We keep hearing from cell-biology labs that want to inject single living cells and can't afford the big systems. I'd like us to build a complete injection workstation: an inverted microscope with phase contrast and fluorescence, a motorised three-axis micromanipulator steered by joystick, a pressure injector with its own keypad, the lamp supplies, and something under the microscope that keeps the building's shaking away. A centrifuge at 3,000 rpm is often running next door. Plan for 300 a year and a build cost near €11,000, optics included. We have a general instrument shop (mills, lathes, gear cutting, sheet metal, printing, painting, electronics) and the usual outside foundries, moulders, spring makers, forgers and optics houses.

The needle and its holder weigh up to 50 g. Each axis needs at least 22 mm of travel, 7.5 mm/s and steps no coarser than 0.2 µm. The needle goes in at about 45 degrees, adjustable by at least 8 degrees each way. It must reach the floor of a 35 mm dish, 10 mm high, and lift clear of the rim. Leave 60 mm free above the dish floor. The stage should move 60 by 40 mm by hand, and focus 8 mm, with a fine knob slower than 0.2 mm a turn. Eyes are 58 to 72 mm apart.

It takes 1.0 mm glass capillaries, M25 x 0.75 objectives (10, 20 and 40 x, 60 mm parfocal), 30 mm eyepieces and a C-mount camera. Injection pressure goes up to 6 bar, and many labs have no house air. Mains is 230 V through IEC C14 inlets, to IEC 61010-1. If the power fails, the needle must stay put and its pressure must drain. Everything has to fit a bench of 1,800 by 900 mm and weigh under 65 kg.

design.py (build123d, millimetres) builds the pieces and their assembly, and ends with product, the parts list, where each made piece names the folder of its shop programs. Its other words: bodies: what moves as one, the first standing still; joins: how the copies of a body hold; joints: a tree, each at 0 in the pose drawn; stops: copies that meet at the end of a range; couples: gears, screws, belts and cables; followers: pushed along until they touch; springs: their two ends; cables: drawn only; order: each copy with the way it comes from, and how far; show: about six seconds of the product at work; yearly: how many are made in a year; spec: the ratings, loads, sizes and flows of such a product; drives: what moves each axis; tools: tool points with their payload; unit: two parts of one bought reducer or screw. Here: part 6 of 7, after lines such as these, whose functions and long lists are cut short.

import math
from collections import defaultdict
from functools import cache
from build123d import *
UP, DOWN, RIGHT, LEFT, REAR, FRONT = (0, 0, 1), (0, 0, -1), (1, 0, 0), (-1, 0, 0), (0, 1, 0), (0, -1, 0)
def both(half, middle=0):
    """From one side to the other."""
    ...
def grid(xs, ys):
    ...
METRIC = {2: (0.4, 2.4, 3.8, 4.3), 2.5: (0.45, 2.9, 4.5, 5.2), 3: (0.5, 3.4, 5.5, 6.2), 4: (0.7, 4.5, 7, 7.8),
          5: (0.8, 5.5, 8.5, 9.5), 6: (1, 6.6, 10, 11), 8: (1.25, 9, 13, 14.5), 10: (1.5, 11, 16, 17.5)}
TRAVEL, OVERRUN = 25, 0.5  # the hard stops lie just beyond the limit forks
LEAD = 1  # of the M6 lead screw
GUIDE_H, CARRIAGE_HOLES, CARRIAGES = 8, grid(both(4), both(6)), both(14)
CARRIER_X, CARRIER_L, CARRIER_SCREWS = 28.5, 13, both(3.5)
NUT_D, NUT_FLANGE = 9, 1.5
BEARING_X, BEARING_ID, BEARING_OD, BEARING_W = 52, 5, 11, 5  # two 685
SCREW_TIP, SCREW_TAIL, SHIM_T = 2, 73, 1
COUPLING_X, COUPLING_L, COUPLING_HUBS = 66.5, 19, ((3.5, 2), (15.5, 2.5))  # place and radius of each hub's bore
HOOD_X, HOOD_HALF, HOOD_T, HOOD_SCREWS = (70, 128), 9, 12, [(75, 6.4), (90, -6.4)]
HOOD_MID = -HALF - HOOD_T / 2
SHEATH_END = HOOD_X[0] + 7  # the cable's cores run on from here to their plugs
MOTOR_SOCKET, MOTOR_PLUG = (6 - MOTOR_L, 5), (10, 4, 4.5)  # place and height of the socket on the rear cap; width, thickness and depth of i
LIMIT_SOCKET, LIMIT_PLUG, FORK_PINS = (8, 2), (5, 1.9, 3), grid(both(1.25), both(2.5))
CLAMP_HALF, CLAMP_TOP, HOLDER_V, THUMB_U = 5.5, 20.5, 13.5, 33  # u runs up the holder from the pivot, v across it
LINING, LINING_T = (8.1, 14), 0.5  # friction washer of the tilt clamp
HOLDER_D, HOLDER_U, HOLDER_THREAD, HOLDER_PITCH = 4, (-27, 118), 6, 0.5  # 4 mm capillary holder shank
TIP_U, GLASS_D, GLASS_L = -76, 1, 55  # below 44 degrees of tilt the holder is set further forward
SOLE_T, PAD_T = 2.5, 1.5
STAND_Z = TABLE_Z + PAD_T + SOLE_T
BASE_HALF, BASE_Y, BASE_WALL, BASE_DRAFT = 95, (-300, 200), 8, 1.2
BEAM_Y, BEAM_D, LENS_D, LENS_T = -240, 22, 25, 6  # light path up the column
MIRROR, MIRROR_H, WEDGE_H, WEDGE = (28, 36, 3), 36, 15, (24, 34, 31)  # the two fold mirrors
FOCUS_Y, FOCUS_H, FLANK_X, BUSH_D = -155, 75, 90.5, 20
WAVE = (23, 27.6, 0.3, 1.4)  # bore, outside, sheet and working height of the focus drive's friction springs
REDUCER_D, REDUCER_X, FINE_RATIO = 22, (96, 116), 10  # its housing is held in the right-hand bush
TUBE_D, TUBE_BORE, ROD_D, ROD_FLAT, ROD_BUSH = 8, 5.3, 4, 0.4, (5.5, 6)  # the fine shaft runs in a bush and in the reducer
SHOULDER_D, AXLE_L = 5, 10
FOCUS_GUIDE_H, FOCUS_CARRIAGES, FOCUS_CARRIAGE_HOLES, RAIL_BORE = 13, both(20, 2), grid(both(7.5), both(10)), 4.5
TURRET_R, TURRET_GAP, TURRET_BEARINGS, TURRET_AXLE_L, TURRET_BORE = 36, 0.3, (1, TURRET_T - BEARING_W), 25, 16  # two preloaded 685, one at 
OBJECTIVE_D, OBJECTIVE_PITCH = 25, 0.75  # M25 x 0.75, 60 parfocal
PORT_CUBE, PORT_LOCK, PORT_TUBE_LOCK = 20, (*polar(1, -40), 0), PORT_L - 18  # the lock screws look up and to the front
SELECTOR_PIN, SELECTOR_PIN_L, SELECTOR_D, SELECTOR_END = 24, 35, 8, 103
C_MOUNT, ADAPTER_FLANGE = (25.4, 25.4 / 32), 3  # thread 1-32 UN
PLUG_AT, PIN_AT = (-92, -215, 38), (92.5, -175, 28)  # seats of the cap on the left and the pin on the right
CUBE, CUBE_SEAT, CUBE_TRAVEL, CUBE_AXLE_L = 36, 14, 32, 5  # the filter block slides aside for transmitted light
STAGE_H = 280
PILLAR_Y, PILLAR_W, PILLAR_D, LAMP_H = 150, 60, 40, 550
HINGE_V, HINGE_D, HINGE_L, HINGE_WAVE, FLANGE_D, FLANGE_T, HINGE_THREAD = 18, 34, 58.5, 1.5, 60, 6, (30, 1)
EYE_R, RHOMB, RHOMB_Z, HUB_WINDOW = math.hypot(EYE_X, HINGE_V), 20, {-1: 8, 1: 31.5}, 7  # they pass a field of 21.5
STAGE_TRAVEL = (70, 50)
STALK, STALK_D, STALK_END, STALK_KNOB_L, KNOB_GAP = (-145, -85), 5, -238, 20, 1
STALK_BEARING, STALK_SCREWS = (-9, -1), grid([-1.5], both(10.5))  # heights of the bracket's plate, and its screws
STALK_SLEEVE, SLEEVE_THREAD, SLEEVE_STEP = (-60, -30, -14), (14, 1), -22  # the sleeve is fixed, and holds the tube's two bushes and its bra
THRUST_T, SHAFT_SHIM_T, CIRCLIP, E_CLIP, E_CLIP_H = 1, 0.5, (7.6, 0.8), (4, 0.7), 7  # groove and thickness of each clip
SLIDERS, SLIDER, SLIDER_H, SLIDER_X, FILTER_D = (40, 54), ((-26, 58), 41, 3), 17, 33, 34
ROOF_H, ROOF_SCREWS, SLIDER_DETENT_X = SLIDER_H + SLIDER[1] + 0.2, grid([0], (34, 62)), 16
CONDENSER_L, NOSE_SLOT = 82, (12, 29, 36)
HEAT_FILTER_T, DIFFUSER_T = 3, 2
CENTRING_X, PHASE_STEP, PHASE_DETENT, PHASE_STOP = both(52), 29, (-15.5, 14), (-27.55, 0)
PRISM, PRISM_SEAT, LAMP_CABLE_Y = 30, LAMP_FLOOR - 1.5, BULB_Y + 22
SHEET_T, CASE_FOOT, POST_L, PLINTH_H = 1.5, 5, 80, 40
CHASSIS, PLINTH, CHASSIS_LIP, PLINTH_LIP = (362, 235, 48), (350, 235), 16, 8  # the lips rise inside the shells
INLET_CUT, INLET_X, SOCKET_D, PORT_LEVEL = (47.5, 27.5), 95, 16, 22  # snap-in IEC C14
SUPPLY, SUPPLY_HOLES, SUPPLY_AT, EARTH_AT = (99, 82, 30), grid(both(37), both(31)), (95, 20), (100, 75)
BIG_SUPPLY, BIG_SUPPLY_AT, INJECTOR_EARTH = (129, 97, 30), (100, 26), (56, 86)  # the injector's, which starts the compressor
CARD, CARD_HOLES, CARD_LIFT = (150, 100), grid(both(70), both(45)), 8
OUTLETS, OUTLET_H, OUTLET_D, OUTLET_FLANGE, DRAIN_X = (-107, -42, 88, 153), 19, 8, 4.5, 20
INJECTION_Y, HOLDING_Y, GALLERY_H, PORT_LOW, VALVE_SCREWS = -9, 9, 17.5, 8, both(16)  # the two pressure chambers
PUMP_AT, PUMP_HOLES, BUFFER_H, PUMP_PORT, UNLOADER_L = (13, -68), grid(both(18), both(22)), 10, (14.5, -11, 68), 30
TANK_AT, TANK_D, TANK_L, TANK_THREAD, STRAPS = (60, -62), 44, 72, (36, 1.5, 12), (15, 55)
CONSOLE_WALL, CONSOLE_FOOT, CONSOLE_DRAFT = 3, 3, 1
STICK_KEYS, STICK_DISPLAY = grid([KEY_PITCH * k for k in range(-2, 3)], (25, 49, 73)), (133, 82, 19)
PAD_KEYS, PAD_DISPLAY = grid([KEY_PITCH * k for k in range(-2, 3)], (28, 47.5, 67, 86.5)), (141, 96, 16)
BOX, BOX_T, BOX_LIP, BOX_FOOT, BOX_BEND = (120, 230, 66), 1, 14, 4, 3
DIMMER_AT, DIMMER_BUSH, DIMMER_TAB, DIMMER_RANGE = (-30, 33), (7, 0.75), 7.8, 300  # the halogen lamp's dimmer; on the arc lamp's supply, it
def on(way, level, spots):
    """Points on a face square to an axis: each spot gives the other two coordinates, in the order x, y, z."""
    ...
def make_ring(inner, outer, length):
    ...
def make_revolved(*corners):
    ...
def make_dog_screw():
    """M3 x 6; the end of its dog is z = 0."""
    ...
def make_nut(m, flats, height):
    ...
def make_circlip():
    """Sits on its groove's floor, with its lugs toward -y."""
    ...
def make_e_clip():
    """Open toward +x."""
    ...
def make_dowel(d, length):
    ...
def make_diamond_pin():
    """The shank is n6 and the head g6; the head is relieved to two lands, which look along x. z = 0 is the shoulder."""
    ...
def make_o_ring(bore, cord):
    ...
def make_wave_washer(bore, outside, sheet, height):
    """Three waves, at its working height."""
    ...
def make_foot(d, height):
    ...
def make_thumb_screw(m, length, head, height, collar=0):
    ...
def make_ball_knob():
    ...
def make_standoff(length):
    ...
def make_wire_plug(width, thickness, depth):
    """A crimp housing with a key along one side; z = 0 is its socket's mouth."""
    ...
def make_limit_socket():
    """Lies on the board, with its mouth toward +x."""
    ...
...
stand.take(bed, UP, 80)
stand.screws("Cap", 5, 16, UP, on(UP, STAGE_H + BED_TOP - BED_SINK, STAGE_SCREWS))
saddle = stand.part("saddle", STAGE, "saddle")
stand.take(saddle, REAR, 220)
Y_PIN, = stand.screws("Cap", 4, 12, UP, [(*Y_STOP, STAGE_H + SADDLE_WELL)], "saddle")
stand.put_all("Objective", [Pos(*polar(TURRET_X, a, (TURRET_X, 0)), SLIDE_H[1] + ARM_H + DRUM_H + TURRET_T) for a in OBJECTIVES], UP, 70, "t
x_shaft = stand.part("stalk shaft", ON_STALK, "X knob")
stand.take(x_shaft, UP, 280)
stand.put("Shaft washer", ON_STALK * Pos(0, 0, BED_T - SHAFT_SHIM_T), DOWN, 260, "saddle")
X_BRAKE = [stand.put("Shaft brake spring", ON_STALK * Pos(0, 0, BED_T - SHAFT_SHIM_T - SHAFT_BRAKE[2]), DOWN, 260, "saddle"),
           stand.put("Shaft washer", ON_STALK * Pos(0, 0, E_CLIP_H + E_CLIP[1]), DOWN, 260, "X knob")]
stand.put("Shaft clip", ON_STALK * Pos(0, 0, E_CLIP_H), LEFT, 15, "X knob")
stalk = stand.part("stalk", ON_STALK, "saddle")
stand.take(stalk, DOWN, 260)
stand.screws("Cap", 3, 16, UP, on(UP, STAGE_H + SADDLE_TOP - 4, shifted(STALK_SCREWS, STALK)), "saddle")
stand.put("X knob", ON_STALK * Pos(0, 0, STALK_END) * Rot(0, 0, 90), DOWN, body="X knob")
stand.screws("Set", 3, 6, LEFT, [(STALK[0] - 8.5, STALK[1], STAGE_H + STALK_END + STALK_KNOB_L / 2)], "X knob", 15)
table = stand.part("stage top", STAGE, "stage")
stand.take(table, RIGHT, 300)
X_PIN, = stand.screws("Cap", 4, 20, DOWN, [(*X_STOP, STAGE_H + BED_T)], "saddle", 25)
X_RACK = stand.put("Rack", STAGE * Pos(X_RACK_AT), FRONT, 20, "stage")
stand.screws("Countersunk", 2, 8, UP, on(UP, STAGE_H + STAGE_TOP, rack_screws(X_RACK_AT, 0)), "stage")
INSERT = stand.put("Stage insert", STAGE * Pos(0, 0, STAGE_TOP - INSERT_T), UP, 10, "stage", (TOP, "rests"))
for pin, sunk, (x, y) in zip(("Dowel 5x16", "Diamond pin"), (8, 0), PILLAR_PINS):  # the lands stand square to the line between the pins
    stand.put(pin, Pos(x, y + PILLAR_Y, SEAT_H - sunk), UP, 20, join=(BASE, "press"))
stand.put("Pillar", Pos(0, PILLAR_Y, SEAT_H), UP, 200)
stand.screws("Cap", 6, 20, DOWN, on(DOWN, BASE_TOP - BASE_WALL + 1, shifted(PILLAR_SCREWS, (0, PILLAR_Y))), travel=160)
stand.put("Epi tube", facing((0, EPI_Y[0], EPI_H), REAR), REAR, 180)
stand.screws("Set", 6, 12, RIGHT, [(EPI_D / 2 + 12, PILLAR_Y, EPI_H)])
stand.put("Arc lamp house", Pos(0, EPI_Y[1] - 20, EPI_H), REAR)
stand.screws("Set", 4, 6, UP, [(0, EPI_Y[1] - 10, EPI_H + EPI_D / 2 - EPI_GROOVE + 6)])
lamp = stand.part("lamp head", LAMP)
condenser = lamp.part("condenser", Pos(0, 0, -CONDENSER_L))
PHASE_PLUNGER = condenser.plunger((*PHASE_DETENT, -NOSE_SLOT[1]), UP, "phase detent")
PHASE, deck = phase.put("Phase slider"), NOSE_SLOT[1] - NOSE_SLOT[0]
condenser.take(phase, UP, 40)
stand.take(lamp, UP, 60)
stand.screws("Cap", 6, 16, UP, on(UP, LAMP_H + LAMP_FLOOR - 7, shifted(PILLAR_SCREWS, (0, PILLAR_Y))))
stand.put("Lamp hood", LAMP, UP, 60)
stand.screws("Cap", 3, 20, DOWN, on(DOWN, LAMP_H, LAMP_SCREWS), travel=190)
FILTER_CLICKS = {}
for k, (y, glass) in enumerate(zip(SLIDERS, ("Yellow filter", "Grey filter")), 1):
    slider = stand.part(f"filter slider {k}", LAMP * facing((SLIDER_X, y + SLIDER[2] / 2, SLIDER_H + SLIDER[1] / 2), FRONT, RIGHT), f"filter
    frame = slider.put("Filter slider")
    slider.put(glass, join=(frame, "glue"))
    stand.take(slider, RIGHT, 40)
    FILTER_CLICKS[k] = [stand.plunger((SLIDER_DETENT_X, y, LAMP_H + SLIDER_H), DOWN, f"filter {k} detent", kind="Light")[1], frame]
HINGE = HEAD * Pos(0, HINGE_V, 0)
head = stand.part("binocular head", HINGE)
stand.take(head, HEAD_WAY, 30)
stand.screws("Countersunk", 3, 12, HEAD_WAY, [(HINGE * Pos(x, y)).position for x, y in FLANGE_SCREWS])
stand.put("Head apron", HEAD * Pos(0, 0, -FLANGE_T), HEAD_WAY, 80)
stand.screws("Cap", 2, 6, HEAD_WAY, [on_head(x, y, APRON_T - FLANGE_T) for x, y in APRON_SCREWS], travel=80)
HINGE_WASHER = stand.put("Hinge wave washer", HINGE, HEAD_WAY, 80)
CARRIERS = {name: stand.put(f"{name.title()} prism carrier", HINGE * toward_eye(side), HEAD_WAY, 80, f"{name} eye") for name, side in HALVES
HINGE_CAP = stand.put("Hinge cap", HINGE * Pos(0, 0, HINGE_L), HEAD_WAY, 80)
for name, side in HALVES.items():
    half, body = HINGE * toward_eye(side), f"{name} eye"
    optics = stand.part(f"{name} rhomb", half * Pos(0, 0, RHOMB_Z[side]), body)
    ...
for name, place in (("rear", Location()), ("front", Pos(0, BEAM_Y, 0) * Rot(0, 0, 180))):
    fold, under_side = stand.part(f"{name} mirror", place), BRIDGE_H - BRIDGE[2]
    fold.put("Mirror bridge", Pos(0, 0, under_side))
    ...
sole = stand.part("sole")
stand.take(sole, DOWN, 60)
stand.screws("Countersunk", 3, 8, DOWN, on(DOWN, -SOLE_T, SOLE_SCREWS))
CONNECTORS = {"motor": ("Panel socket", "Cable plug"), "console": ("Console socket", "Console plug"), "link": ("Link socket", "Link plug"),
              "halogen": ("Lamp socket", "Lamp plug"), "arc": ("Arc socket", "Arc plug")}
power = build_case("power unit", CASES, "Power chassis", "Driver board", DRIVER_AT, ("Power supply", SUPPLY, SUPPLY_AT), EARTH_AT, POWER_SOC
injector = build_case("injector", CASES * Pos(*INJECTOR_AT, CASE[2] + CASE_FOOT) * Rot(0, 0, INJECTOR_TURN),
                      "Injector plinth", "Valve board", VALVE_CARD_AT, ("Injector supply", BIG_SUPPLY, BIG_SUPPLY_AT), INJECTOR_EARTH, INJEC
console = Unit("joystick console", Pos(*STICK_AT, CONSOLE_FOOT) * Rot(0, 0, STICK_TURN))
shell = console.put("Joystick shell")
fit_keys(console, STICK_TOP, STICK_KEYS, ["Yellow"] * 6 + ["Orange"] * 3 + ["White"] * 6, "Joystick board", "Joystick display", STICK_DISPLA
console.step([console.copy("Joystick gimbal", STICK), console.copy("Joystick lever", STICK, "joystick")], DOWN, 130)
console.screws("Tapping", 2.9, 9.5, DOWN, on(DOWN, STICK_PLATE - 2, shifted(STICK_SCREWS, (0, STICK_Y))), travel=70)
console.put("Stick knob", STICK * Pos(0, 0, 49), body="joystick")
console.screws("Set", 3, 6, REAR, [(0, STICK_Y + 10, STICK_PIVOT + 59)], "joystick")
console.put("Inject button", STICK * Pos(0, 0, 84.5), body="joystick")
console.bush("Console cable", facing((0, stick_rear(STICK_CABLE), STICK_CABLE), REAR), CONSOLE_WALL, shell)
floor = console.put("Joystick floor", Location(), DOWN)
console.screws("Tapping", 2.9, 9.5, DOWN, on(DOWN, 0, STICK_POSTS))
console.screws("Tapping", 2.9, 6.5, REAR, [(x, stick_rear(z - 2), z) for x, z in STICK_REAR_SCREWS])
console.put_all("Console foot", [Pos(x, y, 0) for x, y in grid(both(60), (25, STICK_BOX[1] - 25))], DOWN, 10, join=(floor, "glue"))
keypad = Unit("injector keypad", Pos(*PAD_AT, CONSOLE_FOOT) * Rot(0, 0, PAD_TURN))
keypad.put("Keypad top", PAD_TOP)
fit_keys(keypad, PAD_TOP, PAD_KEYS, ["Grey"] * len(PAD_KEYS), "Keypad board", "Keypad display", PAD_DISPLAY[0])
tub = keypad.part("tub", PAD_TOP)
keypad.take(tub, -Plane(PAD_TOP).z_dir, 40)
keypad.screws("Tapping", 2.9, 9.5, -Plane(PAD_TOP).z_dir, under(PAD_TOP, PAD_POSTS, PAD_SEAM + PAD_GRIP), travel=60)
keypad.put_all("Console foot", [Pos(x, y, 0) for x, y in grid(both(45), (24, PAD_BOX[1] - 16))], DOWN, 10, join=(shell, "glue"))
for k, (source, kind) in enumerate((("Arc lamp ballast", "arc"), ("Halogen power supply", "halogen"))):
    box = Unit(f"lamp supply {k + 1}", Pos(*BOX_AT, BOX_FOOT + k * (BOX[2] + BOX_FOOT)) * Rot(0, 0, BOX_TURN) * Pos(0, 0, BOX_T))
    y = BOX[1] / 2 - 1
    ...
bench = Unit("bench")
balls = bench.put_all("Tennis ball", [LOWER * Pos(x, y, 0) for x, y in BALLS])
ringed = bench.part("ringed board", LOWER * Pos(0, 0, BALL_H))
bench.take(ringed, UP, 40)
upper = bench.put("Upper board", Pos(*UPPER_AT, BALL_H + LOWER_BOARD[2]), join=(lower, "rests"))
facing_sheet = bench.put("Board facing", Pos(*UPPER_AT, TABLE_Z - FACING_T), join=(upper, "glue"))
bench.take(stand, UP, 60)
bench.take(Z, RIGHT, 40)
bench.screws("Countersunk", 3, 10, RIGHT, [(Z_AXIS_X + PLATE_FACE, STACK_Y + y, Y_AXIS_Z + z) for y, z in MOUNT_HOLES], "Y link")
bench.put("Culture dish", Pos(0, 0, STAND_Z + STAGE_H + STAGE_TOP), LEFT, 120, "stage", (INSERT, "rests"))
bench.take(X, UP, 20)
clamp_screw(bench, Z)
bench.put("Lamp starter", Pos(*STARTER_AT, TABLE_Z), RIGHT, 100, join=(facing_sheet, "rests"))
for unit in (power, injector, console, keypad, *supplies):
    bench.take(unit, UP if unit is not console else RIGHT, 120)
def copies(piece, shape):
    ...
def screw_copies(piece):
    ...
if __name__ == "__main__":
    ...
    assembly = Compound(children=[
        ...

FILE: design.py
        *copies("Shaft washer", make_ring(STALK_D + 0.1, 10, SHAFT_SHIM_T)),  # Shaft washer
        *copies("Tube circlip", make_circlip()),  # Tube circlip
        *copies("Shaft clip", make_e_clip()),  # Shaft clip
        *copies("Clutch screw", make_dog_screw()),  # Clutch screw
        *copies("Bearing inner ring", make_ring(BEARING_ID, 6.9, BEARING_W)),  # Bearing inner ring
        *copies("Bearing outer ring", make_ring(7.3, BEARING_OD, BEARING_W)),  # Bearing outer ring
        *copies("Bearing shim", make_ring(5.1, 6.9, SHIM_T)),  # Bearing shim
        *copies("Lock nut", make_nut(5, 8, 2.5)),  # Lock nut
        *copies("Limit fork", make_limit_fork()),  # Limit fork
        *copies("Limit socket", make_limit_socket()),  # Limit socket
        *copies("Limit plug", make_wire_plug(*LIMIT_PLUG)),  # Limit plug
        *copies("Motor plug", make_wire_plug(*MOTOR_PLUG)),  # Motor plug
        *copies("Motor cable bush", make_cable_bush(4, 5.5)),  # Motor cable bush
        *copies("Console cable bush", make_cable_bush(CONSOLE_WALL, 4.5)),  # Console cable bush
        *copies("Lamp cable bush", make_cable_bush(SHEET_T, 5.5)),  # Lamp cable bush
        *copies("Cable collar", make_ring(5.4, 7.8, 2.5)),  # Cable collar
        *copies("Thin cable collar", make_ring(4.4, 7.8, 2.5)),  # Thin cable collar
        *copies("Lead grommet", make_lead_grommet()),  # Lead grommet
        *copies("Dowel 2.5x10", make_dowel(2.5, 10)),  # Dowel 2.5x10
        *copies("Dowel 3x8", make_dowel(3, 8)),  # Dowel 3x8
        *copies("Dowel 3x10", make_dowel(3, 10)),  # Dowel 3x10
        *copies("Dowel 3x16", make_dowel(3, 16)),  # Dowel 3x16
        *copies("Dowel 4x24", make_dowel(4, 24)),  # Dowel 4x24
        *copies("Dowel 5x16", make_dowel(5, 16)),  # Dowel 5x16
        *copies("Diamond pin", make_diamond_pin()),  # Diamond pin
        *copies("Tilt knob", make_thumb_screw(4, 16, 14, 9)),  # Tilt knob
        *copies("Tilt lining", make_ring(*LINING, LINING_T)),  # Tilt lining
        *copies("Tilt washer", make_ring(4.3, LINING[1], LINING_T)),  # Tilt washer
        *copies("Holder screw", make_thumb_screw(3, 6, 8, 5)),  # Holder screw
        *copies("Port screw", make_thumb_screw(4, 12, 16, 7, 3)),  # Port screw
        *copies("Centring screw", make_thumb_screw(3, 14, 5, 6)),  # Centring screw
        *copies("Shutter pin", make_thumb_screw(3, 6, 6, 18)),  # Shutter pin
        *copies("Earthing screw", make_thumb_screw(3, 6, 6, 10)),  # Earthing screw

        *copies("Slide screw", make_shoulder_screw(CUBE_AXLE_L)),  # Slide screw
        *copies("Selector pin", make_shoulder_screw(SELECTOR_PIN_L)),  # Selector pin
        *copies("Selector knob", make_ball_knob()),  # Selector knob
        *copies("Grip O-ring", make_o_ring(GLASS_D, 1)),  # Grip O-ring
        *copies("Outlet O-ring", make_o_ring(5, 1)),  # Outlet O-ring
        *copies("Accumulator O-ring", make_o_ring(34, 1.5)),  # Accumulator O-ring
        *copies("Tube ferrule", make_ring(2, 3.45, 1.8)),  # Tube ferrule
        *copies("Sealing washer", make_ring(1.2, 2.9, 0.5)),  # Sealing washer
        *copies("Micropipette", make_capillary()),  # Micropipette
        *copies("Culture dish", make_revolved((0, 0), (17.5, 0), (17.5, 10), (16.5, 10), (16.5, 1), (0, 1))),  # Culture dish
        *copies("Tennis ball", make_tennis_ball()),  # Tennis ball
        *copies("Stand pad", make_foot(20, PAD_T)),  # Stand pad
        *copies("Case foot", make_foot(20, CASE_FOOT)),  # Case foot
        *copies("Console foot", make_foot(12, CONSOLE_FOOT)),  # Console foot
        *copies("Supply foot", make_foot(10, BOX_FOOT)),  # Supply foot
        *copies("Lens", make_lens()),  # Lens
        *copies("Relay lens", make_lens()),  # Relay lens
        *copies("Port lens", make_lens()),  # Port lens
        *copies("Condenser lens", make_condenser_lens()),  # Condenser lens
        *copies("Collector lens", make_lens()),  # Collector lens
        *copies("Mirror", make_glass(*MIRROR)),  # Mirror
        *copies("Port splitter", make_glass(PORT_CUBE, PORT_CUBE, PORT_CUBE)),  # Port splitter
        *copies("Head splitter", make_head_splitter()),  # Head splitter
        *copies("Path glass", make_glass(RHOMB, RHOMB, RHOMB)),  # Path glass
        *copies("Column prism", make_column_prism()),  # Column prism
        *copies("Eye prism", make_rhomb()),  # Eye prism
        *copies("Lamp prism", make_prism(PRISM)),  # Lamp prism
        *copies("Filter block", make_filter_block()),  # Filter block
        *copies("Yellow filter", make_ring(0, FILTER_D, SLIDER[2])),  # Yellow filter
        *copies("Grey filter", make_ring(0, FILTER_D, SLIDER[2])),  # Grey filter
        *copies("Heat filter", make_ring(0, LENS_D, HEAT_FILTER_T)),  # Heat filter
        *copies("Diffuser", make_ring(0, LENS_D, DIFFUSER_T)),  # Diffuser
        *copies("Objective", make_objective()),  # Objective
        *copies("Eyepiece", make_eyepiece()),  # Eyepiece
        *copies("Eye lens", make_eye_lens()),  # Eye lens
        *copies("Turret screw", make_shoulder_screw(TURRET_AXLE_L)),  # Turret screw
        *copies("Focus wave washer", make_wave_washer(*WAVE)),  # Focus wave washer
        *copies("Focus shim", make_ring(22.2, WAVE[1], SHIM_T)),  # Focus shim
        *copies("Gear axle", make_shoulder_screw(AXLE_L)),  # Gear axle
        *copies("Shaft bush", make_ring(ROD_D + 0.04, *ROD_BUSH)),  # Shaft bush
        *copies("Hinge wave washer", make_wave_washer(HINGE_D + 0.4, HINGE_D + 5, 0.4, HINGE_WAVE)),  # Hinge wave washer
        *copies("Detent plunger", make_plunger_body()),  # Detent plunger
        *copies("Detent ball", make_plunger_ball()),  # Detent ball
        *copies("Light plunger", make_plunger_body()),  # Light plunger
        *copies("Light ball", make_plunger_ball()),  # Light ball
        *copies("Reducer housing", make_ring(14, REDUCER_D, REDUCER_X[1] - REDUCER_X[0])),  # Reducer housing
        *copies("Reducer carrier", make_reducer_carrier()),  # Reducer carrier
        *copies("Reducer sun", make_reducer_sun()),  # Reducer sun
        *copies("Halogen lamp", make_halogen_lamp()),  # Halogen lamp
        *copies("Arc lamp house", make_arc_lamp_house()),  # Arc lamp house
        *copies("Lamp starter", make_lamp_starter()),  # Lamp starter
        *copies("Power supply", make_power_supply()),  # Power supply
        *copies("Injector supply", make_power_supply(BIG_SUPPLY)),  # Injector supply
        *copies("Halogen power supply", make_power_supply()),  # Halogen power supply
        *copies("Arc lamp ballast", make_power_supply()),  # Arc lamp ballast
        *copies("Mains inlet", make_mains_inlet()),  # Mains inlet
        *copies("Rocker switch", make_rocker_switch()),  # Rocker switch
        *copies("Dimmer body", make_dimmer_body()),  # Dimmer body
        *copies("Dimmer shaft", make_dimmer_shaft()),  # Dimmer shaft
        *copies("Dimmer knob", make_dimmer_knob()),  # Dimmer knob
        *copies("Start button", make_start_button()),  # Start button
        *copies("Control nut", make_nut(DIMMER_BUSH[0], 10, 2)),  # Control nut
        *copies("Panel socket", make_panel_socket("motor")),  # Panel socket
        *copies("Console socket", make_panel_socket("console")),  # Console socket
        *copies("Link socket", make_panel_socket("link")),  # Link socket
        *copies("Lamp socket", make_panel_socket("halogen")),  # Lamp socket
        *copies("Arc socket", make_panel_socket("arc")),  # Arc socket
        *copies("Socket nut", make_nut(SOCKET_D, 19, 3)),  # Socket nut
        *copies("Cable plug", make_cable_plug("motor")),  # Cable plug
        *copies("Console plug", make_cable_plug("console")),  # Console plug
        *copies("Link plug", make_cable_plug("link")),  # Link plug
        *copies("Lamp plug", make_cable_plug("halogen")),  # Lamp plug
        *copies("Arc plug", make_cable_plug("arc")),  # Arc plug
        *copies("Clinch standoff", make_ring(3, 4.2, CARD_LIFT)),  # Clinch standoff
        *copies("Brass insert", make_revolved((2, -8), (2.5, -8), (2.5, 0), (2, 0))),  # Brass insert
        *copies("Long standoff", make_standoff(POST_L)),  # Long standoff
        *copies("Short standoff", make_standoff(PLINTH_H)),  # Short standoff
        *copies("Earth stud", make_revolved((0, 0), (2, 0), (2, 9.5), (1.55, 10), (0, 10))),  # Earth stud
        *copies("Earth tag", make_ring(4.3, 9, 0.8)),  # Earth tag
        *copies("Toothed washer", make_ring(4.3, 8, 0.5)),  # Toothed washer
        *copies("Small toothed washer", make_ring(3.2, 6, 0.4)),  # Small toothed washer
        *copies("Earth nut", make_nut(4, 7, 3.2)),  # Earth nut
        *copies("Outlet nut", make_nut(OUTLET_D, 13, 4)),  # Outlet nut
        *copies("Tube plug", make_tube_plug()),  # Tube plug
        *copies("Outlet valve", make_valve(INJECTION_Y, HOLDING_Y)),  # Outlet valve
        *copies("Vent valve", make_valve(HOLDING_Y)),  # Vent valve
        *copies("Supply valve", make_valve(HOLDING_Y)),  # Supply valve
        *copies("Silencer", make_screw_in(5, 4, 8, 7, 9)),  # Silencer
        *copies("Push-in fitting", make_screw_in(5, 4, 10, 9.8, 14.5)),  # Push-in fitting
        *copies("Push-in elbow", make_elbow()),  # Push-in elbow
        *copies("Check valve", make_screw_in(5, 4, 10, 9, 18)),  # Check valve
        *copies("Air filter", make_screw_in(5, 4, 10, 11, 18)),  # Air filter
        *copies("Drain valve", make_screw_in(5, 4, 10, 8, 14)),  # Drain valve
        *copies("Pressure sensor", make_screw_in(8, 6, 14, 13, 22)),  # Pressure sensor
        *copies("Relief valve", make_screw_in(5, 4, 10, 9, 20)),  # Relief valve
        *copies("Pressure switch", make_screw_in(5, 4, 10, 11, 20)),  # Pressure switch
        *copies("Compressor", make_compressor()),  # Compressor
        *copies("Unloader valve", make_screw_in(5, 4, 10, 13, UNLOADER_L)),  # Unloader valve
        *copies("Rubber mount", make_rubber_mount()),  # Rubber mount
        *copies("Tank strap", make_strap()),  # Tank strap
        *copies("Joystick display", make_display(*STICK_DISPLAY[1:])),  # Joystick display
        *copies("Keypad display", make_display(*PAD_DISPLAY[1:])),  # Keypad display
        *copies("Joystick gimbal", make_stick_base()),  # Joystick gimbal
        *copies("Joystick lever", make_stick_lever()),  # Joystick lever
        *copies("Inject button", make_revolved((0, -7), (6, -7), (6, 0), (7, 0), (7, 2), (0, 2))),  # Inject button
        *screw_copies("Cap screw M2x5"),  # Cap screw M2x5
        *screw_copies("Cap screw M2x6"),  # Cap screw M2x6
        *screw_copies("Cap screw M2x8"),  # Cap screw M2x8
        *screw_copies("Cap screw M2x12"),  # Cap screw M2x12
        *screw_copies("Cap screw M2x16"),  # Cap screw M2x16
        *screw_copies("Cap screw M2.5x12"),  # Cap screw M2.5x12
        *screw_copies("Cap screw M3x8"),  # Cap screw M3x8
        *screw_copies("Cap screw M3x10"),  # Cap screw M3x10
        *screw_copies("Cap screw M3x12"),  # Cap screw M3x12
        *screw_copies("Cap screw M3x16"),  # Cap screw M3x16
        *screw_copies("Cap screw M3x20"),  # Cap screw M3x20
        *screw_copies("Cap screw M3x30"),  # Cap screw M3x30
        *screw_copies("Cap screw M3x35"),  # Cap screw M3x35
        *screw_copies("Cap screw M3x40"),  # Cap screw M3x40
        *screw_copies("Cap screw M4x12"),  # Cap screw M4x12
        *screw_copies("Cap screw M4x16"),  # Cap screw M4x16
        *screw_copies("Cap screw M4x20"),  # Cap screw M4x20
        *screw_copies("Cap screw M4x30"),  # Cap screw M4x30
        *screw_copies("Cap screw M5x16"),  # Cap screw M5x16
        *screw_copies("Cap screw M5x25"),  # Cap screw M5x25
        *screw_copies("Cap screw M5x45"),  # Cap screw M5x45
        *screw_copies("Cap screw M6x16"),  # Cap screw M6x16
        *screw_copies("Cap screw M6x20"),  # Cap screw M6x20
        *screw_copies("Countersunk screw M2x6"),  # Countersunk screw M2x6
        *screw_copies("Countersunk screw M2x8"),  # Countersunk screw M2x8
        *screw_copies("Countersunk screw M3x8"),  # Countersunk screw M3x8
        *screw_copies("Countersunk screw M3x10"),  # Countersunk screw M3x10
        *screw_copies("Countersunk screw M3x12"),  # Countersunk screw M3x12
        *screw_copies("Countersunk screw M4x14"),  # Countersunk screw M4x14
        *screw_copies("Countersunk screw M4x16"),  # Countersunk screw M4x16
        *screw_copies("Countersunk screw M5x16"),  # Countersunk screw M5x16
        *screw_copies("Pan screw M3x4"),  # Pan screw M3x4
        *screw_copies("Pan screw M3x5"),  # Pan screw M3x5
        *screw_copies("Pan screw M3x6"),  # Pan screw M3x6
        *screw_copies("Pan screw M3x8"),  # Pan screw M3x8
        *screw_copies("Pan screw M4x8"),  # Pan screw M4x8
        *screw_copies("Set screw M2.5x3"),  # Set screw M2.5x3
        *screw_copies("Set screw M3x4"),  # Set screw M3x4
        *screw_copies("Set screw M3x5"),  # Set screw M3x5
        *screw_copies("Set screw M3x6"),  # Set screw M3x6
        *screw_copies("Set screw M3x8"),  # Set screw M3x8
        *screw_copies("Set screw M4x6"),  # Set screw M4x6
        *screw_copies("Set screw M4x8"),  # Set screw M4x8
        *screw_copies("Set screw M6x12"),  # Set screw M6x12
        *screw_copies("Tapping screw 2.2x6.5"),  # Tapping screw 2.2x6.5
        *screw_copies("Tapping screw 2.9x6.5"),  # Tapping screw 2.9x6.5
        *screw_copies("Tapping screw 2.9x9.5"),  # Tapping screw 2.9x9.5
    ])


# ======================================================================================================
# The product
# ======================================================================================================

ALUMINIUM, CASTING, STAINLESS, BRASS, ACETAL = "aluminium 6061-T6", "aluminium A356", "stainless steel 303", "brass C360", "acetal (POM)"
BLACK, GRAPHITE, IVORY = "#17181b anodised", "#22262c plastic", "#e2e0d8 paint"
GREY, GREY_PAINT = "#c2c4c6 plastic", "#c2c4c6 paint"
STEPPER = "NEMA stepper motor 17, 42 x 34, round shaft 5 x 15, 1.3 A, 0.26 N m, through-bolt version"
GUIDEWAY = "profile rail and carriages miniature 7, 80 long, preloaded, 0.98 kN"
STAGE_WAY = "profile rail and carriages miniature 7, 190 long, preloaded, greased, 0.98 kN"
FOCUS_GUIDE = "profile rail and carriages miniature 12, 85 long, preloaded, 2.8 kN"
EYEPIECE, PLUNGER_NAME = "wide-field eyepiece 10 x, field 20, 30 mm barrel", "sprung ball detent M5 x 12, 6 to 12 N, 0.9 stroke"
LIGHT_PLUNGER = "sprung ball detent M5 x 12, 2 to 4 N, 0.9 stroke"
POLES = ((8, 5), (5, 5), (3, 5), (2, 7), (4, 7))  # and amperes, of each kind of connector
REDUCER_NAME, JOYSTICK = "planetary ball reducer 10:1 for coaxial knobs, 4 mm D bore", "three-axis joystick with twist, spring centred, 5 V"
POTENTIOMETER = "rotary potentiometer 16 mm, 10k linear, M7 x 0.75 bush, 6 mm D shaft 20 long"


def made(material, finish, **more):
    return {"material": material, "finish": finish, **more}


def bought(name, material, finish, grams, threads=None):
    return {"bought": name, "material": material, "finish": finish, "grams": grams, **({"threads": threads} if threads else {})}


def thread(male, d, pitch, start, end):
    return {"male": male, "d": d, "pitch": pitch, "from": [0, 0, start], "to": [0, 0, end]}


def cross_thread(m, start, end, pitch=None):
    return {"male": False, "d": m, "pitch": pitch or METRIC[m][0], "from": list(start), "to": list(end)}


def tapped_holes(m, points, depth):
    return [cross_thread(m, (x, y, z), (x, y, z + depth)) for x, y, z in points]


def shoulder_screw(length, grade=""):
    return bought(f"shoulder screw {SHOULDER_D} x {length}, M4{grade}", "hardened steel", "blackened steel", round(2 + 0.15 * length, 1), [thread(True, 4, 0.7, 0, -6)])


def standoff_threads(length):
    return [thread(False, 4, 0.7, 0, 9), thread(True, 4, 0.7, length, length + 6)]


PIECES = {
    "Module body": made(ALUMINIUM, BLACK),
    "Module cover": made(ALUMINIUM, BLACK),
    "End block": made(ALUMINIUM, "aluminium"),
    "Slide plate": made(ALUMINIUM, BLACK),
    "Lift plate": made(ALUMINIUM, BLACK),
    "Nut carrier": made(ALUMINIUM, BLACK),
    "Lead nut": made("phosphor bronze", "bronze", threads=[thread(False, 6, LEAD, -NUT_FLANGE, CARRIER_L)]),
    "Lead screw": made(STAINLESS, "stainless steel", threads=[thread(True, 6, LEAD, SCREW_TIP, BEARING_X - 3.5), thread(True, 5, 0.5, COUPLING_X - 4, COUPLING_X - 0.5)]),
    "Bearing retainer": made("stainless steel 304", "stainless steel"),
    "Bias spring": made("stainless steel 304", "stainless steel"),
    "Lift spring": made("stainless steel 304", "stainless steel"),
    "Limit board": made("FR4", "green plastic"),
    "Cable hood": made(ALUMINIUM, BLACK),
    "Motor guard": made("acrylic", "clear"),
    "Mount bracket": made(ALUMINIUM, BLACK),
    "Cross plate": made(ALUMINIUM, BLACK),
    "Swivel plate": made(ALUMINIUM, "aluminium"),
    "Head spigot": made(STAINLESS, "stainless steel"),
    "Angle arm": made(ALUMINIUM, "aluminium"),
    "Tool carrier": made(ALUMINIUM, "aluminium"),
    "Holder tube": made(STAINLESS, "stainless steel", threads=[thread(True, HOLDER_D, HOLDER_PITCH, u, u + s * HOLDER_THREAD) for u, s in zip(HOLDER_U, (1, -1))]),
    "Grip head": made(ACETAL, "white plastic", threads=[thread(False, HOLDER_D, HOLDER_PITCH, HOLDER_THREAD - 1, 0)]),
    "Tube nut": made(STAINLESS, "stainless steel", threads=[thread(False, HOLDER_D, HOLDER_PITCH, 1 - HOLDER_THREAD, 0)]),
    "Tension sleeve": made(STAINLESS, "blackened steel"),
    "Depth ring": made(ACETAL, "black plastic"),
    "Lower board": made("MDF", "#c9b8a0 wood"),
    "Upper board": made("MDF", "#b39872 wood"),
    "Board facing": made("phenolic laminate", "white plastic"),
    "Ball ring": made("MDF", "#c9b8a0 wood"),
    "Base": made(CASTING, IVORY, threads=[cross_thread(12, PLUG_AT, (BASE_WALL - BASE_HALF, *PLUG_AT[1:]), 1)]),
    "Sole plate": made("steel DC01", "dark grey paint"),
    "Mirror wedge": made(ALUMINIUM, BLACK),
    "Mirror bridge": made(ALUMINIUM, BLACK),
    "Deck plate": made(ALUMINIUM, IVORY),
    "Guide post": made(ALUMINIUM, BLACK),
    "Focus slide": made(ALUMINIUM, BLACK),
    "Focus arm": made(ALUMINIUM, BLACK),
    "Nosepiece drum": made(ALUMINIUM, BLACK),
    "Turret": made(ALUMINIUM, BLACK),
    "Click ring": made("stainless spring steel 301", "stainless steel"),
    "Turret spring": made("stainless steel 304", "stainless steel"),
    "Tube pinion": made(STAINLESS, "stainless steel"),
    "Shaft pinion": made(STAINLESS, "stainless steel"),
    "Clutch pinion": made(STAINLESS, "stainless steel"),
    "Cluster pinion": made(STAINLESS, "stainless steel"),
    "Focus wheel": made(BRASS, "brass"),
    "Gear plate": made(ALUMINIUM, BLACK),
    "Rack": made(BRASS, "black nickel"),
    "Focus tube": made("stainless steel 304", "stainless steel"),
    "Fine shaft": made(STAINLESS, "ground steel"),
    "Focus bush": made(ACETAL, GRAPHITE),
    "Coarse knob": made(ALUMINIUM, BLACK),
    "Fine knob": made(ALUMINIUM, BLACK),
    "Port mount": made(ALUMINIUM, IVORY),
    "Port slide": made(ALUMINIUM, BLACK),
    "Selector rod": made(STAINLESS, "stainless steel", threads=[thread(True, 4, 0.7, SELECTOR_END + 1.5, SELECTOR_END + 6.5)]),
    "Port tube": made(ALUMINIUM, IVORY),
    "Camera adapter": made(ALUMINIUM, BLACK, threads=[thread(True, *C_MOUNT, ADAPTER_FLANGE + 0.8, ADAPTER_FLANGE + 4)]),
    "Port cap": made(ACETAL, "black plastic", threads=[thread(False, *C_MOUNT, 0, 4.5)]),
    "Blanking cap": made(ACETAL, "black plastic", threads=[thread(True, 12, 1, -9, -1.5)]),
    "Cassette": made(ALUMINIUM, BLACK),
    "Cassette lid": made(ALUMINIUM, BLACK),
    "Cube slide": made(ALUMINIUM, BLACK),
    "Cube lever": made(ALUMINIUM, BLACK),
    "Shutter": made(ALUMINIUM, BLACK),
    "Epi tube": made(ALUMINIUM, BLACK),
    "Upright": made(ALUMINIUM, "#9a9c9e paint"),
    "Pillar": made(ALUMINIUM, IVORY),
    "Column post": made(ALUMINIUM, BLACK),
    "Left shroud": made("ABS", "#e2e0d8 plastic"),
    "Right shroud": made("ABS", "#e2e0d8 plastic"),
    "Head apron": made("ABS", "#e2e0d8 plastic"),
    "Stage yoke": made(ALUMINIUM, IVORY),
    "Shield": made("acrylic", "#f07010 clear plastic"),
    "Hinge hub": made(ALUMINIUM, BLACK, threads=[thread(False, *HINGE_THREAD, HINGE_L, HINGE_L - 8)]),
    "Hinge cap": made(ALUMINIUM, BLACK, threads=[thread(True, *HINGE_THREAD, -6.5, -2)]),
    "Left prism carrier": made(ALUMINIUM, BLACK),
    "Right prism carrier": made(ALUMINIUM, BLACK),
    "Left prism housing": made("PA12", GRAPHITE),
    "Right prism housing": made("PA12", GRAPHITE),
    "Eyepiece sleeve": made(ALUMINIUM, BLACK),
    "Stage bed": made(ALUMINIUM, BLACK),
    "Stage saddle": made(ALUMINIUM, BLACK),
    "Stage top": made(ALUMINIUM, BLACK),
    "Stage insert": made("stainless steel 304", "stainless steel"),
    "Stalk bracket": made(ALUMINIUM, BLACK, threads=[thread(False, *SLEEVE_THREAD, *STALK_BEARING)]),
    "Stalk shaft": made(STAINLESS, "stainless steel"),
    "Stalk tube": made(ALUMINIUM, BLACK),
    "Stalk sleeve": made(ALUMINIUM, BLACK, threads=[thread(True, *SLEEVE_THREAD, STALK_BEARING[0] + 2, STALK_BEARING[1])]),
    "Tube brake spring": made("stainless steel 304", "stainless steel"),
    "Shaft brake spring": made("stainless steel 304", "stainless steel"),
    "Y knob": made(ALUMINIUM, BLACK),
    "X knob": made(ALUMINIUM, BLACK),
    "Lamp floor": made(ALUMINIUM, IVORY),
    "Prism seat": made(ALUMINIUM, BLACK),
    "Lamp hood": made(CASTING, IVORY),
    "Filter guide": made(ALUMINIUM, BLACK),
    "Guide roof": made("stainless steel 304", "stainless steel"),
    "Filter slider": made("acrylic", "#cfd6cc plastic"),
    "Condenser barrel": made(ALUMINIUM, BLACK),
    "Condenser nose": made(ALUMINIUM, BLACK),
    "Condenser cell": made(ALUMINIUM, BLACK),
    "Phase slider": made(ALUMINIUM, BLACK),
    "Phase plate": made("stainless steel 304", "blackened steel"),
    "Phase ring": made(ALUMINIUM, BLACK),
    "Centring block": made(ALUMINIUM, BLACK),
    "Case shell": made("ABS V0", GREY),
    "Power chassis": made("galvanised steel DX51D", "zinc steel"),
    "Injector plinth": made("steel DC01", GREY_PAINT),
    "Driver board": made("FR4", "green plastic"),
    "Valve board": made("FR4", "green plastic"),
    "Manifold": made(ALUMINIUM, "aluminium"),
    "Accumulator": made(ALUMINIUM, "aluminium", threads=[thread(False, *TANK_THREAD[:2], TANK_L - 3, TANK_L - TANK_THREAD[2] - 3)]),
    "Accumulator cap": made(ALUMINIUM, "aluminium", threads=[thread(True, *TANK_THREAD[:2], -TANK_THREAD[2], -3)]),
    "Outlet": made(BRASS, "nickel", threads=[thread(True, OUTLET_D, 1, -9, -1.5), thread(False, 5, 0.8, OUTLET_FLANGE - 0.8, -5)]),
    "White outlet cap": made(ACETAL, "white plastic", folder="outlet_cap", threads=[thread(True, 5, 0.8, -8.5, -1.5)]),
    "Grey outlet cap": made(ACETAL, "#b4c0cc plastic", folder="outlet_cap", threads=[thread(True, 5, 0.8, -8.5, -1.5)]),
    "Joystick shell": made("ABS", GREY),
    "Joystick floor": made("galvanised steel DX51D", "zinc steel"),
    "Stick knob": made(ACETAL, "black plastic", threads=[thread(False, 12, 1, 35.5, 27)]),
    "Joystick board": made("FR4", "green plastic"),
    "Keypad top": made("ABS", GREY),
    "Keypad tub": made("ABS", GREY),
    "Keypad board": made("FR4", "green plastic"),
    "Yellow key": made("silicone", "#d8c860 rubber", folder="key"),
    "Orange key": made("silicone", "#d85830 rubber", folder="key"),
    "White key": made("silicone", "#e6e6e0 rubber", folder="key"),
    "Grey key": made("silicone", "#d2d4d0 rubber", folder="key"),
    "Supply hood": made("steel DC01", "#bdbdb8 paint"),
    "Supply chassis": made("steel DC01", "#bdbdb8 paint"),
    "Supply bezel": made("ABS V0", "#bdbdb8 plastic"),
    "Motor caps": bought(STEPPER, "die-cast aluminium", "aluminium", 60),
    "Motor stator": bought(STEPPER, "laminated steel", "black paint", 105),
    "Motor rotor": bought(STEPPER, "steel", "ground steel", 35),
    "Bellows coupling": bought("bellows coupling 15 x 19 with set screws, bores 4 and 5, 0.5 N m", "aluminium", "aluminium", 6, [cross_thread(3, (0, 7.5, z), (0, r, z)) for z, r in COUPLING_HUBS]),
    "Guide rail": bought(GUIDEWAY, "bearing steel", "ground steel", 18),
    "Guide carriage": bought(GUIDEWAY, "bearing steel", "ground steel", 10, tapped_holes(2, on(UP, GUIDE_H, CARRIAGE_HOLES), -2.8)),
    "Stage rail": bought(STAGE_WAY, "bearing steel", "ground steel", 42),
    "Stage carriage": bought(STAGE_WAY, "bearing steel", "ground steel", 10, tapped_holes(2, on(UP, GUIDE_H, CARRIAGE_HOLES), -2.8)),
    "Focus rail": bought(FOCUS_GUIDE, "bearing steel", "ground steel", 55),
    "Focus carriage": bought(FOCUS_GUIDE, "bearing steel", "ground steel", 34, tapped_holes(3, on(UP, FOCUS_GUIDE_H, FOCUS_CARRIAGE_HOLES), -3.5)),
    "Stalk bush": bought("wrapped plain bush 5 x 7 x 8, PTFE lined", "bronze", "bronze", 1.1),
    "Upper tube bush": bought("wrapped plain bush 8 x 10 x 8, PTFE lined", "bronze", "bronze", 1.7),
    "Lower tube bush": bought("wrapped plain bush 12 x 14 x 10, PTFE lined", "bronze", "bronze", 3),
    "Tube washer": bought("bronze thrust washer 8.1 x 12 x 1, greased", "bronze", "bronze", 0.5),
    "Shaft washer": bought("bronze thrust washer 5.1 x 10 x 0.5, greased", "bronze", "bronze", 0.25),
    "Tube circlip": {**bought("shaft circlip DIN 471 8 x 0.8, groove 7.6 x 0.9", "spring steel", "blackened steel", 0.2), "flexible": True},
    "Shaft clip": {"bought": "DIN6799 4"},
    "Clutch screw": bought("dog-point set screw ISO 4028 M3 x 6", "stainless steel", "stainless steel", 0.2, [thread(True, 3, 0.5, 2, 6)]),
    "Bearing inner ring": {"bought": "BEARING 685"},
    "Bearing outer ring": {"bought": "BEARING 685"},
    "Bearing shim": bought("shim ring 5 x 7 x 1", "steel", "steel", 0.1),
    "Lock nut": {"bought": "ISO4035 M5x0.5"},
    "Limit fork": bought("optical fork sensor, 3 mm slot, infrared LED 1.2 V and phototransistor on four leads", "pc", "black plastic", 0.2),
    "Limit socket": bought("keyed wire-to-board socket, 4 poles, 1 mm pitch, side entry", "pa6", "white plastic", 0.1),
    "Limit plug": bought("keyed crimp plug, 4 poles, 1 mm pitch, friction lock", "pa6", "white plastic", 0.05),
    "Motor plug": bought("keyed crimp plug, 4 poles, 2 mm pitch, 2 A, friction lock", "pa6", "white plastic", 0.3),
    "Motor cable bush": bought("cable bend protector for 5.5 mm cable, 4 mm wall", "rubber", "black rubber", 1.5),
    "Console cable bush": bought("cable bend protector for 4.5 mm cable, 3 mm wall", "rubber", "grey rubber", 1.5),
    "Lamp cable bush": bought("cable bend protector for 5.5 mm cable, 1.5 mm wall", "rubber", "black rubber", 1.5),
    "Cable collar": bought("crimp collar for 5.5 mm cable", "aluminium", "aluminium", 0.2),
    "Thin cable collar": bought("crimp collar for 4.5 mm cable", "aluminium", "aluminium", 0.2),
    "Lead grommet": bought("split rubber grommet for 3 mm cable, 6 mm hole", "rubber", "black rubber", 0.1),
    "Dowel 2.5x10": {"bought": "ISO2338 2.5x10"},
    "Dowel 3x8": {"bought": "ISO2338 3x8"},
    "Dowel 3x10": {"bought": "ISO2338 3x10"},
    "Dowel 3x16": {"bought": "ISO2338 3x16"},
    "Dowel 4x24": {"bought": "ISO2338 4x24"},
    "Dowel 5x16": {"bought": "ISO2338 5x16"},
    "Diamond pin": bought("diamond locating pin DIN 6321-C 8 x 10, shank 6 n6", "hardened steel", "ground steel", 4.7),
    "Tilt knob": bought("knurled knob screw M4 x 16", "steel", "black plastic", 4, [thread(True, 4, 0.7, 0, -16)]),
    "Tilt lining": bought("friction washer 8.1 x 14 x 0.5, friction 0.45", "phenolic laminate", "brown plastic", 0.1),
    "Tilt washer": bought("PTFE thrust washer 4.3 x 14 x 0.5", "ptfe", "white plastic", 0.15),
    "Holder screw": bought("knurled thumb screw M3 x 6", "steel", "blackened steel", 2, [thread(True, 3, 0.5, 0, -6)]),
    "Port screw": bought("knurled thumb screw M4 x 12", "steel", "nickel", 9, [thread(True, 4, 0.7, 0, -12)]),
    "Centring screw": bought("knurled thumb screw M3 x 14, slim head", "steel", "nickel", 1.5, [thread(True, 3, 0.5, 0, -14)]),
    "Shutter pin": bought("knurled thumb screw M3 x 6, head 6 x 18", "steel", "blackened steel", 4, [thread(True, 3, 0.5, 0, -6)]),
    "Earthing screw": bought("knurled thumb screw M3 x 6, long head", "steel", "blackened steel", 2, [thread(True, 3, 0.5, 0, -6)]),
    "Slide screw": shoulder_screw(CUBE_AXLE_L),
    "Selector pin": shoulder_screw(SELECTOR_PIN_L),
    "Selector knob": bought("ball knob DIN 319 C16, M4, black", "bakelite", "black plastic", 3, [thread(False, 4, 0.7, 0, 7.2)]),
    "Grip O-ring": {"bought": "ORING 1x1"},
    "Outlet O-ring": {"bought": "ORING 5x1"},
    "Accumulator O-ring": {"bought": "ORING 34x1.5"},
    "Tube ferrule": bought("flangeless ferrule for 2 mm tube, 10 bar", "ptfe", "white plastic", 0.02),
    "Sealing washer": bought("PTFE washer 1.2 x 2.9 x 0.5", "ptfe", "white plastic", 0.01),
    "Micropipette": bought("pulled glass injection capillary 1.0 x 55", "glass", "clear", 0.06),
    "Culture dish": {**bought("culture dish 35 x 10", "ps", "clear", 2), "prop": True},
    "Tennis ball": bought("tennis ball 67", "rubber", "#c8d060 felt", 58),
    "Stand pad": {"bought": "FOOT 20x1.5"},
    "Case foot": {"bought": "FOOT 20x5"},
    "Console foot": {"bought": "FOOT 12x3"},
    "Supply foot": {"bought": "FOOT 10x4"},
    # The tube lens forms an image 18 before the field lens; the relay, 300 from it, carries it 1 : 1 to the eyepieces
    "Lens": bought("achromatic doublet 25 mm, f 200", "glass", "clear", 8),
    "Relay lens": bought("achromatic doublet 25 mm, f 150", "glass", "clear", 8),
    "Port lens": bought("negative achromatic doublet 25 mm, f -150", "glass", "clear", 8),
    "Condenser lens": bought("biconvex condenser lens 50 mm, f 50", "glass", "clear", 50),
    "Collector lens": bought("aspheric condenser lens 25 mm, f 35", "glass", "clear", 8),
    "Mirror": bought("front-surface mirror 28 x 36 x 3", "glass", "chrome", 8),
    "Port splitter": bought("beam splitter cube 20", "glass", "clear", 20),
    "Head splitter": bought("right-angle prism 20 with a 50:50 splitting face", "glass", "clear", 10),
    "Path glass": bought("glass cube 20, coated", "glass", "clear", 20),
    "Column prism": bought("deflecting prism 55 degrees, aperture 16 x 24, silvered and blacked back", "glass", "clear", 24),
    "Eye prism": bought("rhomboid prism 20, offset 39.4", "glass", "clear", 40),
    "Lamp prism": bought("right-angle prism 30", "glass", "clear", 34),
    "Filter block": bought("fluorescence filter cube for fluorescein", "aluminium", "black paint", 60),
    "Yellow filter": bought("colour filter glass 34 x 3", "glass", "#f5c030 plastic", 7),
    "Grey filter": bought("neutral density filter glass 34 x 3, passes 25%", "glass", "#b8bcc0 clear", 7),
    "Heat filter": bought("heat-absorbing filter glass KG1, 25 x 3, toughened", "glass", "clear", 4),
    "Diffuser": bought("ground glass diffuser 25 x 2", "glass", "clear", 2.5),
    "Objective": bought("phase-contrast microscope objective Ph1 (10 x, 20 x or 40 x), M25 x 0.75, long working distance", "brass", "nickel", 130, [thread(True, OBJECTIVE_D, OBJECTIVE_PITCH, 0, -5)]),
    "Eyepiece": bought(EYEPIECE, "aluminium", "black paint", 85),
    "Eye lens": bought(EYEPIECE, "glass", "#6a7088 clear", 15),
    "Turret screw": shoulder_screw(TURRET_AXLE_L, ", ground to h5"),
    "Focus wave washer": {**bought("wave spring washer for bearing 6001, 27.6 x 23 x 0.3, 40 N", "spring steel", "bright steel", 0.4), "flexible": True},
    "Focus shim": bought("shim ring 22.2 x 27.6 x 1", "steel", "steel", 1.6),
    "Gear axle": shoulder_screw(AXLE_L),
    "Shaft bush": bought("wrapped plain bush 4 x 5.5 x 6, PTFE lined", "bronze", "bronze", 0.5),
    "Hinge wave washer": {**bought("wave spring washer 39 x 34.4 x 0.4, 60 N", "spring steel", "blackened steel", 0.8), "flexible": True},
    "Detent plunger": bought(PLUNGER_NAME, "mild steel", "blackened steel", 1.4, [thread(True, 5, 0.8, -12, 0)]),
    "Detent ball": bought(PLUNGER_NAME, "hardened steel", "hardened steel", 0.1),
    "Light plunger": bought(LIGHT_PLUNGER, "mild steel", "blackened steel", 1.4, [thread(True, 5, 0.8, -12, 0)]),
    "Light ball": bought(LIGHT_PLUNGER, "hardened steel", "hardened steel", 0.1),
    "Reducer housing": bought(REDUCER_NAME, "brass", "brass", 35),
    "Reducer carrier": bought(REDUCER_NAME, "steel", "steel", 20),
    "Reducer sun": bought(REDUCER_NAME, "steel", "steel", 0.6),
    "Halogen lamp": bought("halogen lamp 6 V 30 W in its ceramic holder", "ceramic", "white ceramic", 14),
    "Arc lamp house": bought("mercury arc lamp house 50 W with focusing collector and earth screw", "aluminium", "black paint", 900, [cross_thread(4, (0, 10, 21), (0, 10, 15))]),
    "Lamp starter": bought("starter unit for the arc lamp, with earth screw", "steel", IVORY, 450),
    "Power supply": bought("enclosed power supply 24 V 50 W, 2.2 A, 99 x 82 x 30", "aluminium", "aluminium", 230, tapped_holes(3, on(DOWN, 0, SUPPLY_HOLES), 3.5)),
    "Injector supply": bought("enclosed power supply 24 V 108 W, 4.5 A, 129 x 97 x 30", "aluminium", "aluminium", 340, tapped_holes(3, on(DOWN, 0, SUPPLY_HOLES), 3.5)),
    "Halogen power supply": bought("enclosed power supply 6 V 50 W, dimmed down to 1 V by a 10k potentiometer, 99 x 82 x 30", "aluminium", "aluminium", 230, tapped_holes(3, on(DOWN, 0, SUPPLY_HOLES), 3.5)),
    "Arc lamp ballast": bought("enclosed power supply for a 50 W arc lamp, 99 x 82 x 30", "aluminium", "aluminium", 370, tapped_holes(3, on(DOWN, 0, SUPPLY_HOLES), 3.5)),
    "Mains inlet": bought("snap-in mains inlet module IEC C14 with switch and slow fuse 1.6 A, 250 V", "pa6", "black plastic", 28),
    "Rocker switch": bought("rectangular rocker switch, cut-out 19.2 x 13, 1-pole, 6 A", "pa6", "black plastic", 4),
    "Dimmer body": bought(POTENTIOMETER, "steel", "zinc steel", 7, [thread(True, *DIMMER_BUSH, 0, 7)]),
    "Dimmer shaft": bought(POTENTIOMETER, "aluminium", "aluminium", 2),
    "Dimmer knob": bought("control knob 20 for a 6 mm shaft, with M3 set screw", "aluminium", "black paint", 11, [cross_thread(3, (0, 10, 6), (0, 3, 6))]),
    "Start button": bought("push button switch M7 x 0.75, momentary, 24 V 0.5 A", "pa6", "black plastic", 4, [thread(True, *DIMMER_BUSH, 0, 7)]),
    "Control nut": bought("panel nut M7 x 0.75", "brass", "nickel", 0.7, [thread(False, *DIMMER_BUSH, 0, 2)]),
    **{socket: bought(f"keyed circular panel socket M16, {poles} poles, {amperes} A", "zinc", "nickel", 9, [thread(True, SOCKET_D, 1, -12, 0), thread(True, SOCKET_D, 1, 2, 8)])
       for (socket, _), (poles, amperes) in zip(CONNECTORS.values(), POLES)},
    "Socket nut": bought("panel nut M16 x 1", "brass", "nickel", 3, [thread(False, SOCKET_D, 1, 0, 3)]),
    **{plug: bought(f"keyed circular cable plug M16, {poles} poles, {amperes} A", "zinc", "nickel", 18, [thread(False, SOCKET_D, 1, 2.5, 8)])
       for (_, plug), (poles, amperes) in zip(CONNECTORS.values(), POLES)},
    "Clinch standoff": {"bought": "STANDOFF M3x8"},
    "Brass insert": {"bought": "INSERT M4x8"},
    "Long standoff": bought("male-female hexagon standoff M4 x 80 + 6", "brass", "nickel", 28, standoff_threads(POST_L)),
    "Short standoff": bought("male-female hexagon standoff M4 x 40 + 6", "brass", "nickel", 14, standoff_threads(PLINTH_H)),
    "Earth stud": {"bought": "STUD M4x10"},
    "Earth tag": bought("ring terminal M4", "copper", "tin", 0.3),
    "Toothed washer": bought("toothed lock washer DIN 6798 A M4", "spring steel", "zinc steel", 0.1),
    "Small toothed washer": bought("toothed lock washer DIN 6798 A M3", "spring steel", "zinc steel", 0.05),
    "Earth nut": {"bought": "ISO4032 M4"},
    "Outlet nut": {"bought": "ISO4035 M8x1"},
    "Tube plug": bought("screw-in tube coupling M5 for 2 mm tube, 10 bar", "acetal", "white plastic", 3, [thread(True, 5, 0.8, 0, -8)]),
    "Outlet valve": bought("miniature solenoid valve 3/2 for a manifold, universal, 24 V 1.5 W, 10 bar", "brass", "black plastic", 25),
    "Vent valve": bought("miniature proportional valve for a manifold, normally open, 24 V 1.5 W, 10 bar", "brass", "black plastic", 25),

    "Supply valve": bought("miniature proportional valve for a manifold, normally closed, 24 V 1.5 W, 10 bar", "brass", "black plastic", 25),
    "Silencer": bought("sintered silencer M5", "brass", "bronze", 2, [thread(True, 5, 0.8, 0, -4)]),
    "Push-in fitting": bought("push-in pneumatic fitting M5, 4 mm tube, straight, 10 bar", "brass", "nickel", 4, [thread(True, 5, 0.8, 0, -4)]),
    "Push-in elbow": bought("push-in swivel elbow M5, 4 mm tube, 10 bar", "brass", "nickel", 6, [thread(True, 5, 0.8, 0, -4)]),
    "Check valve": bought("push-in check valve M5, 4 mm tube", "brass", "nickel", 6, [thread(True, 5, 0.8, 0, -4)]),
    "Air filter": bought("push-in air filter M5, 5 micron, 4 mm tube", "brass", "nickel", 7, [thread(True, 5, 0.8, 0, -4)]),
    "Drain valve": bought("automatic drain valve M5, 4 mm tube, open below 0.2 bar", "brass", "brass", 5, [thread(True, 5, 0.8, 0, -4)]),
    "Pressure sensor": bought("pressure sensor 0 to 10 bar, 14 bit on I2C with two addresses, M8 x 1, 5 V", "stainless steel", "stainless steel", 20, [thread(True, 8, 1, 0, -6)]),
    "Relief valve": bought("relief valve 8 bar, M5", "brass", "brass", 9, [thread(True, 5, 0.8, 0, -4)]),
    "Pressure switch": bought("miniature pressure switch M5, opens at 7 bar, closes at 6.4, 24 V 0.1 A", "brass", "nickel", 9, [thread(True, 5, 0.8, 0, -4)]),
    "Compressor": bought("oil-free piston compressor 24 V 30 W, 10 bar, M5 outlet", "aluminium", "aluminium", 620, [cross_thread(5, PUMP_PORT, Vector(PUMP_PORT) - (6, 0, 0))]),
    "Unloader valve": bought("solenoid valve 3/2, M5 to 4 mm tube, vents the compressor when off, 24 V 1.5 W, 10 bar", "brass", "black plastic", 25, [thread(True, 5, 0.8, 0, -4)]),
    "Rubber mount": bought("rubber buffer 9 x 10, M3 both ends", "rubber", "black rubber", 2, [thread(False, 3, 0.5, 0, 4.2), thread(False, 3, 0.5, BUFFER_H, BUFFER_H - 4.2)]),
    "Tank strap": bought("saddle clip 44 with M3 nuts", "steel", "zinc steel", 18, tapped_holes(3, on(DOWN, 0, grid([0], both(TANK_D / 2 + 8))), 4)),
    "Joystick display": bought("character LCD module 20 x 2 with contrast trimmer, 116 x 36, 5 V", "glass", "#3a3e48 plastic", 45),
    "Keypad display": bought("character LCD module 24 x 2 with contrast trimmer, 116 x 36, 5 V", "glass", "#565a64 plastic", 45),
    "Joystick gimbal": bought(JOYSTICK, "acetal", "black plastic", 70),
    "Joystick lever": bought(JOYSTICK, "steel", "black plastic", 25),
    "Inject button": bought("push button switch M12 x 1, momentary", "pa6", "black plastic", 2, [thread(True, 12, 1, 0, -7)]),
    **{name: {"bought": f"{STANDARD[kind]}{m}x{length}", "finish": "stainless steel"} for name, (kind, m, length) in FASTENERS.items()},
}
for name, piece in PIECES.items():
    if "bought" not in piece:
        piece.setdefault("folder", name.lower().replace(" ", "_"))


def joint(name, kind, parent, child, at, axis, span=None, **more):
    return {"name": name, "type": kind, "on": parent, "moves": child, "at": list(at), "axis": list(axis), **({"range": list(span)} if span else {}), **more}


def stops(name, span, between):
    return [{"joint": name, "at": end, "between": between} for end in span]


AXES = (("y", Y, 1), ("z", Z, -1), ("x", X, 1))  # joint, module, and the way its motor turns for a move toward plus
STROKE = {name: both(TRAVEL / 2, hand * module.pose) for name, module, hand in AXES}
LIFTED = {"z": STROKE["z"][1]}  # the tip is raised out of the dish before the head is swung or tilted, or the stage run far
STAGE_Z = STAND_Z + STAGE_H
STAGE_RANGE = [both(travel / 2) for travel in STAGE_TRAVEL]
FOCUS_AT, HINGE_AT = stand.point(0, FOCUS_Y, FOCUS_H), stand.point(*HINGE.position)
TIP = tool.point(TIP_U, 0, HOLDER_V)
DETENT_BALLS = [  # joint, its place and way, the body that carries it, and the ball with what it runs on
    ("detent", nose.point(*TURRET_DETENT), UP, "nosepiece", [PLUNGER[1], CLICK_RING]),
    ("phase detent", condenser.point(*PHASE_DETENT, -NOSE_SLOT[1]), UP, "frame", [PHASE_PLUNGER[1], PHASE]),
    ("cube detent", cassette.point(*CUBE_BALL_AT), UP, "frame", [CUBE_PLUNGER[1], CUBE_CARRIER]),
    ("port detent", cubes.point(*PORT_BALL_AT), UP, "port slide", [PORT_PLUNGER[1], PORT_MOUNT]),
    ("shutter detent", cassette.point(*SHUTTER_BALL_AT), FRONT, "frame", [SHUTTER_PLUNGER[1], BLADE]),
    *[(f"filter {k} detent", stand.point(SLIDER_DETENT_X, y, LAMP_H + SLIDER_H), UP, "frame", FILTER_CLICKS[k]) for k, y in enumerate(SLIDERS, 1)]]


def lead(d, finish, *points):
    return {"d": d, "finish": finish, "through": list(points)}


def at(unit, point, way=None, body=None):
    """A cable's point in a unit's frame."""
    return [body or unit.body, unit.point(*point), *([unit.way(way)] if way else [])]


def free(*points):
    return [["frame", list(p)] for p in points]


def into_plug(case, x):
    rear = CHASSIS[1] / 2
    return [at(case, (x, rear + 50, PORT_LEVEL), FRONT), at(case, (x, rear + 20, PORT_LEVEL), FRONT)]


def motor_cable(module, socket, *loop):
    hood = [at(module, (x, HOOD_MID, 0), LEFT) for x in (SHEATH_END, HOOD_X[0], HOOD_X[0] - 22)]
    return lead(5.5, "black rubber", *hood, *loop, *into_plug(power, socket))
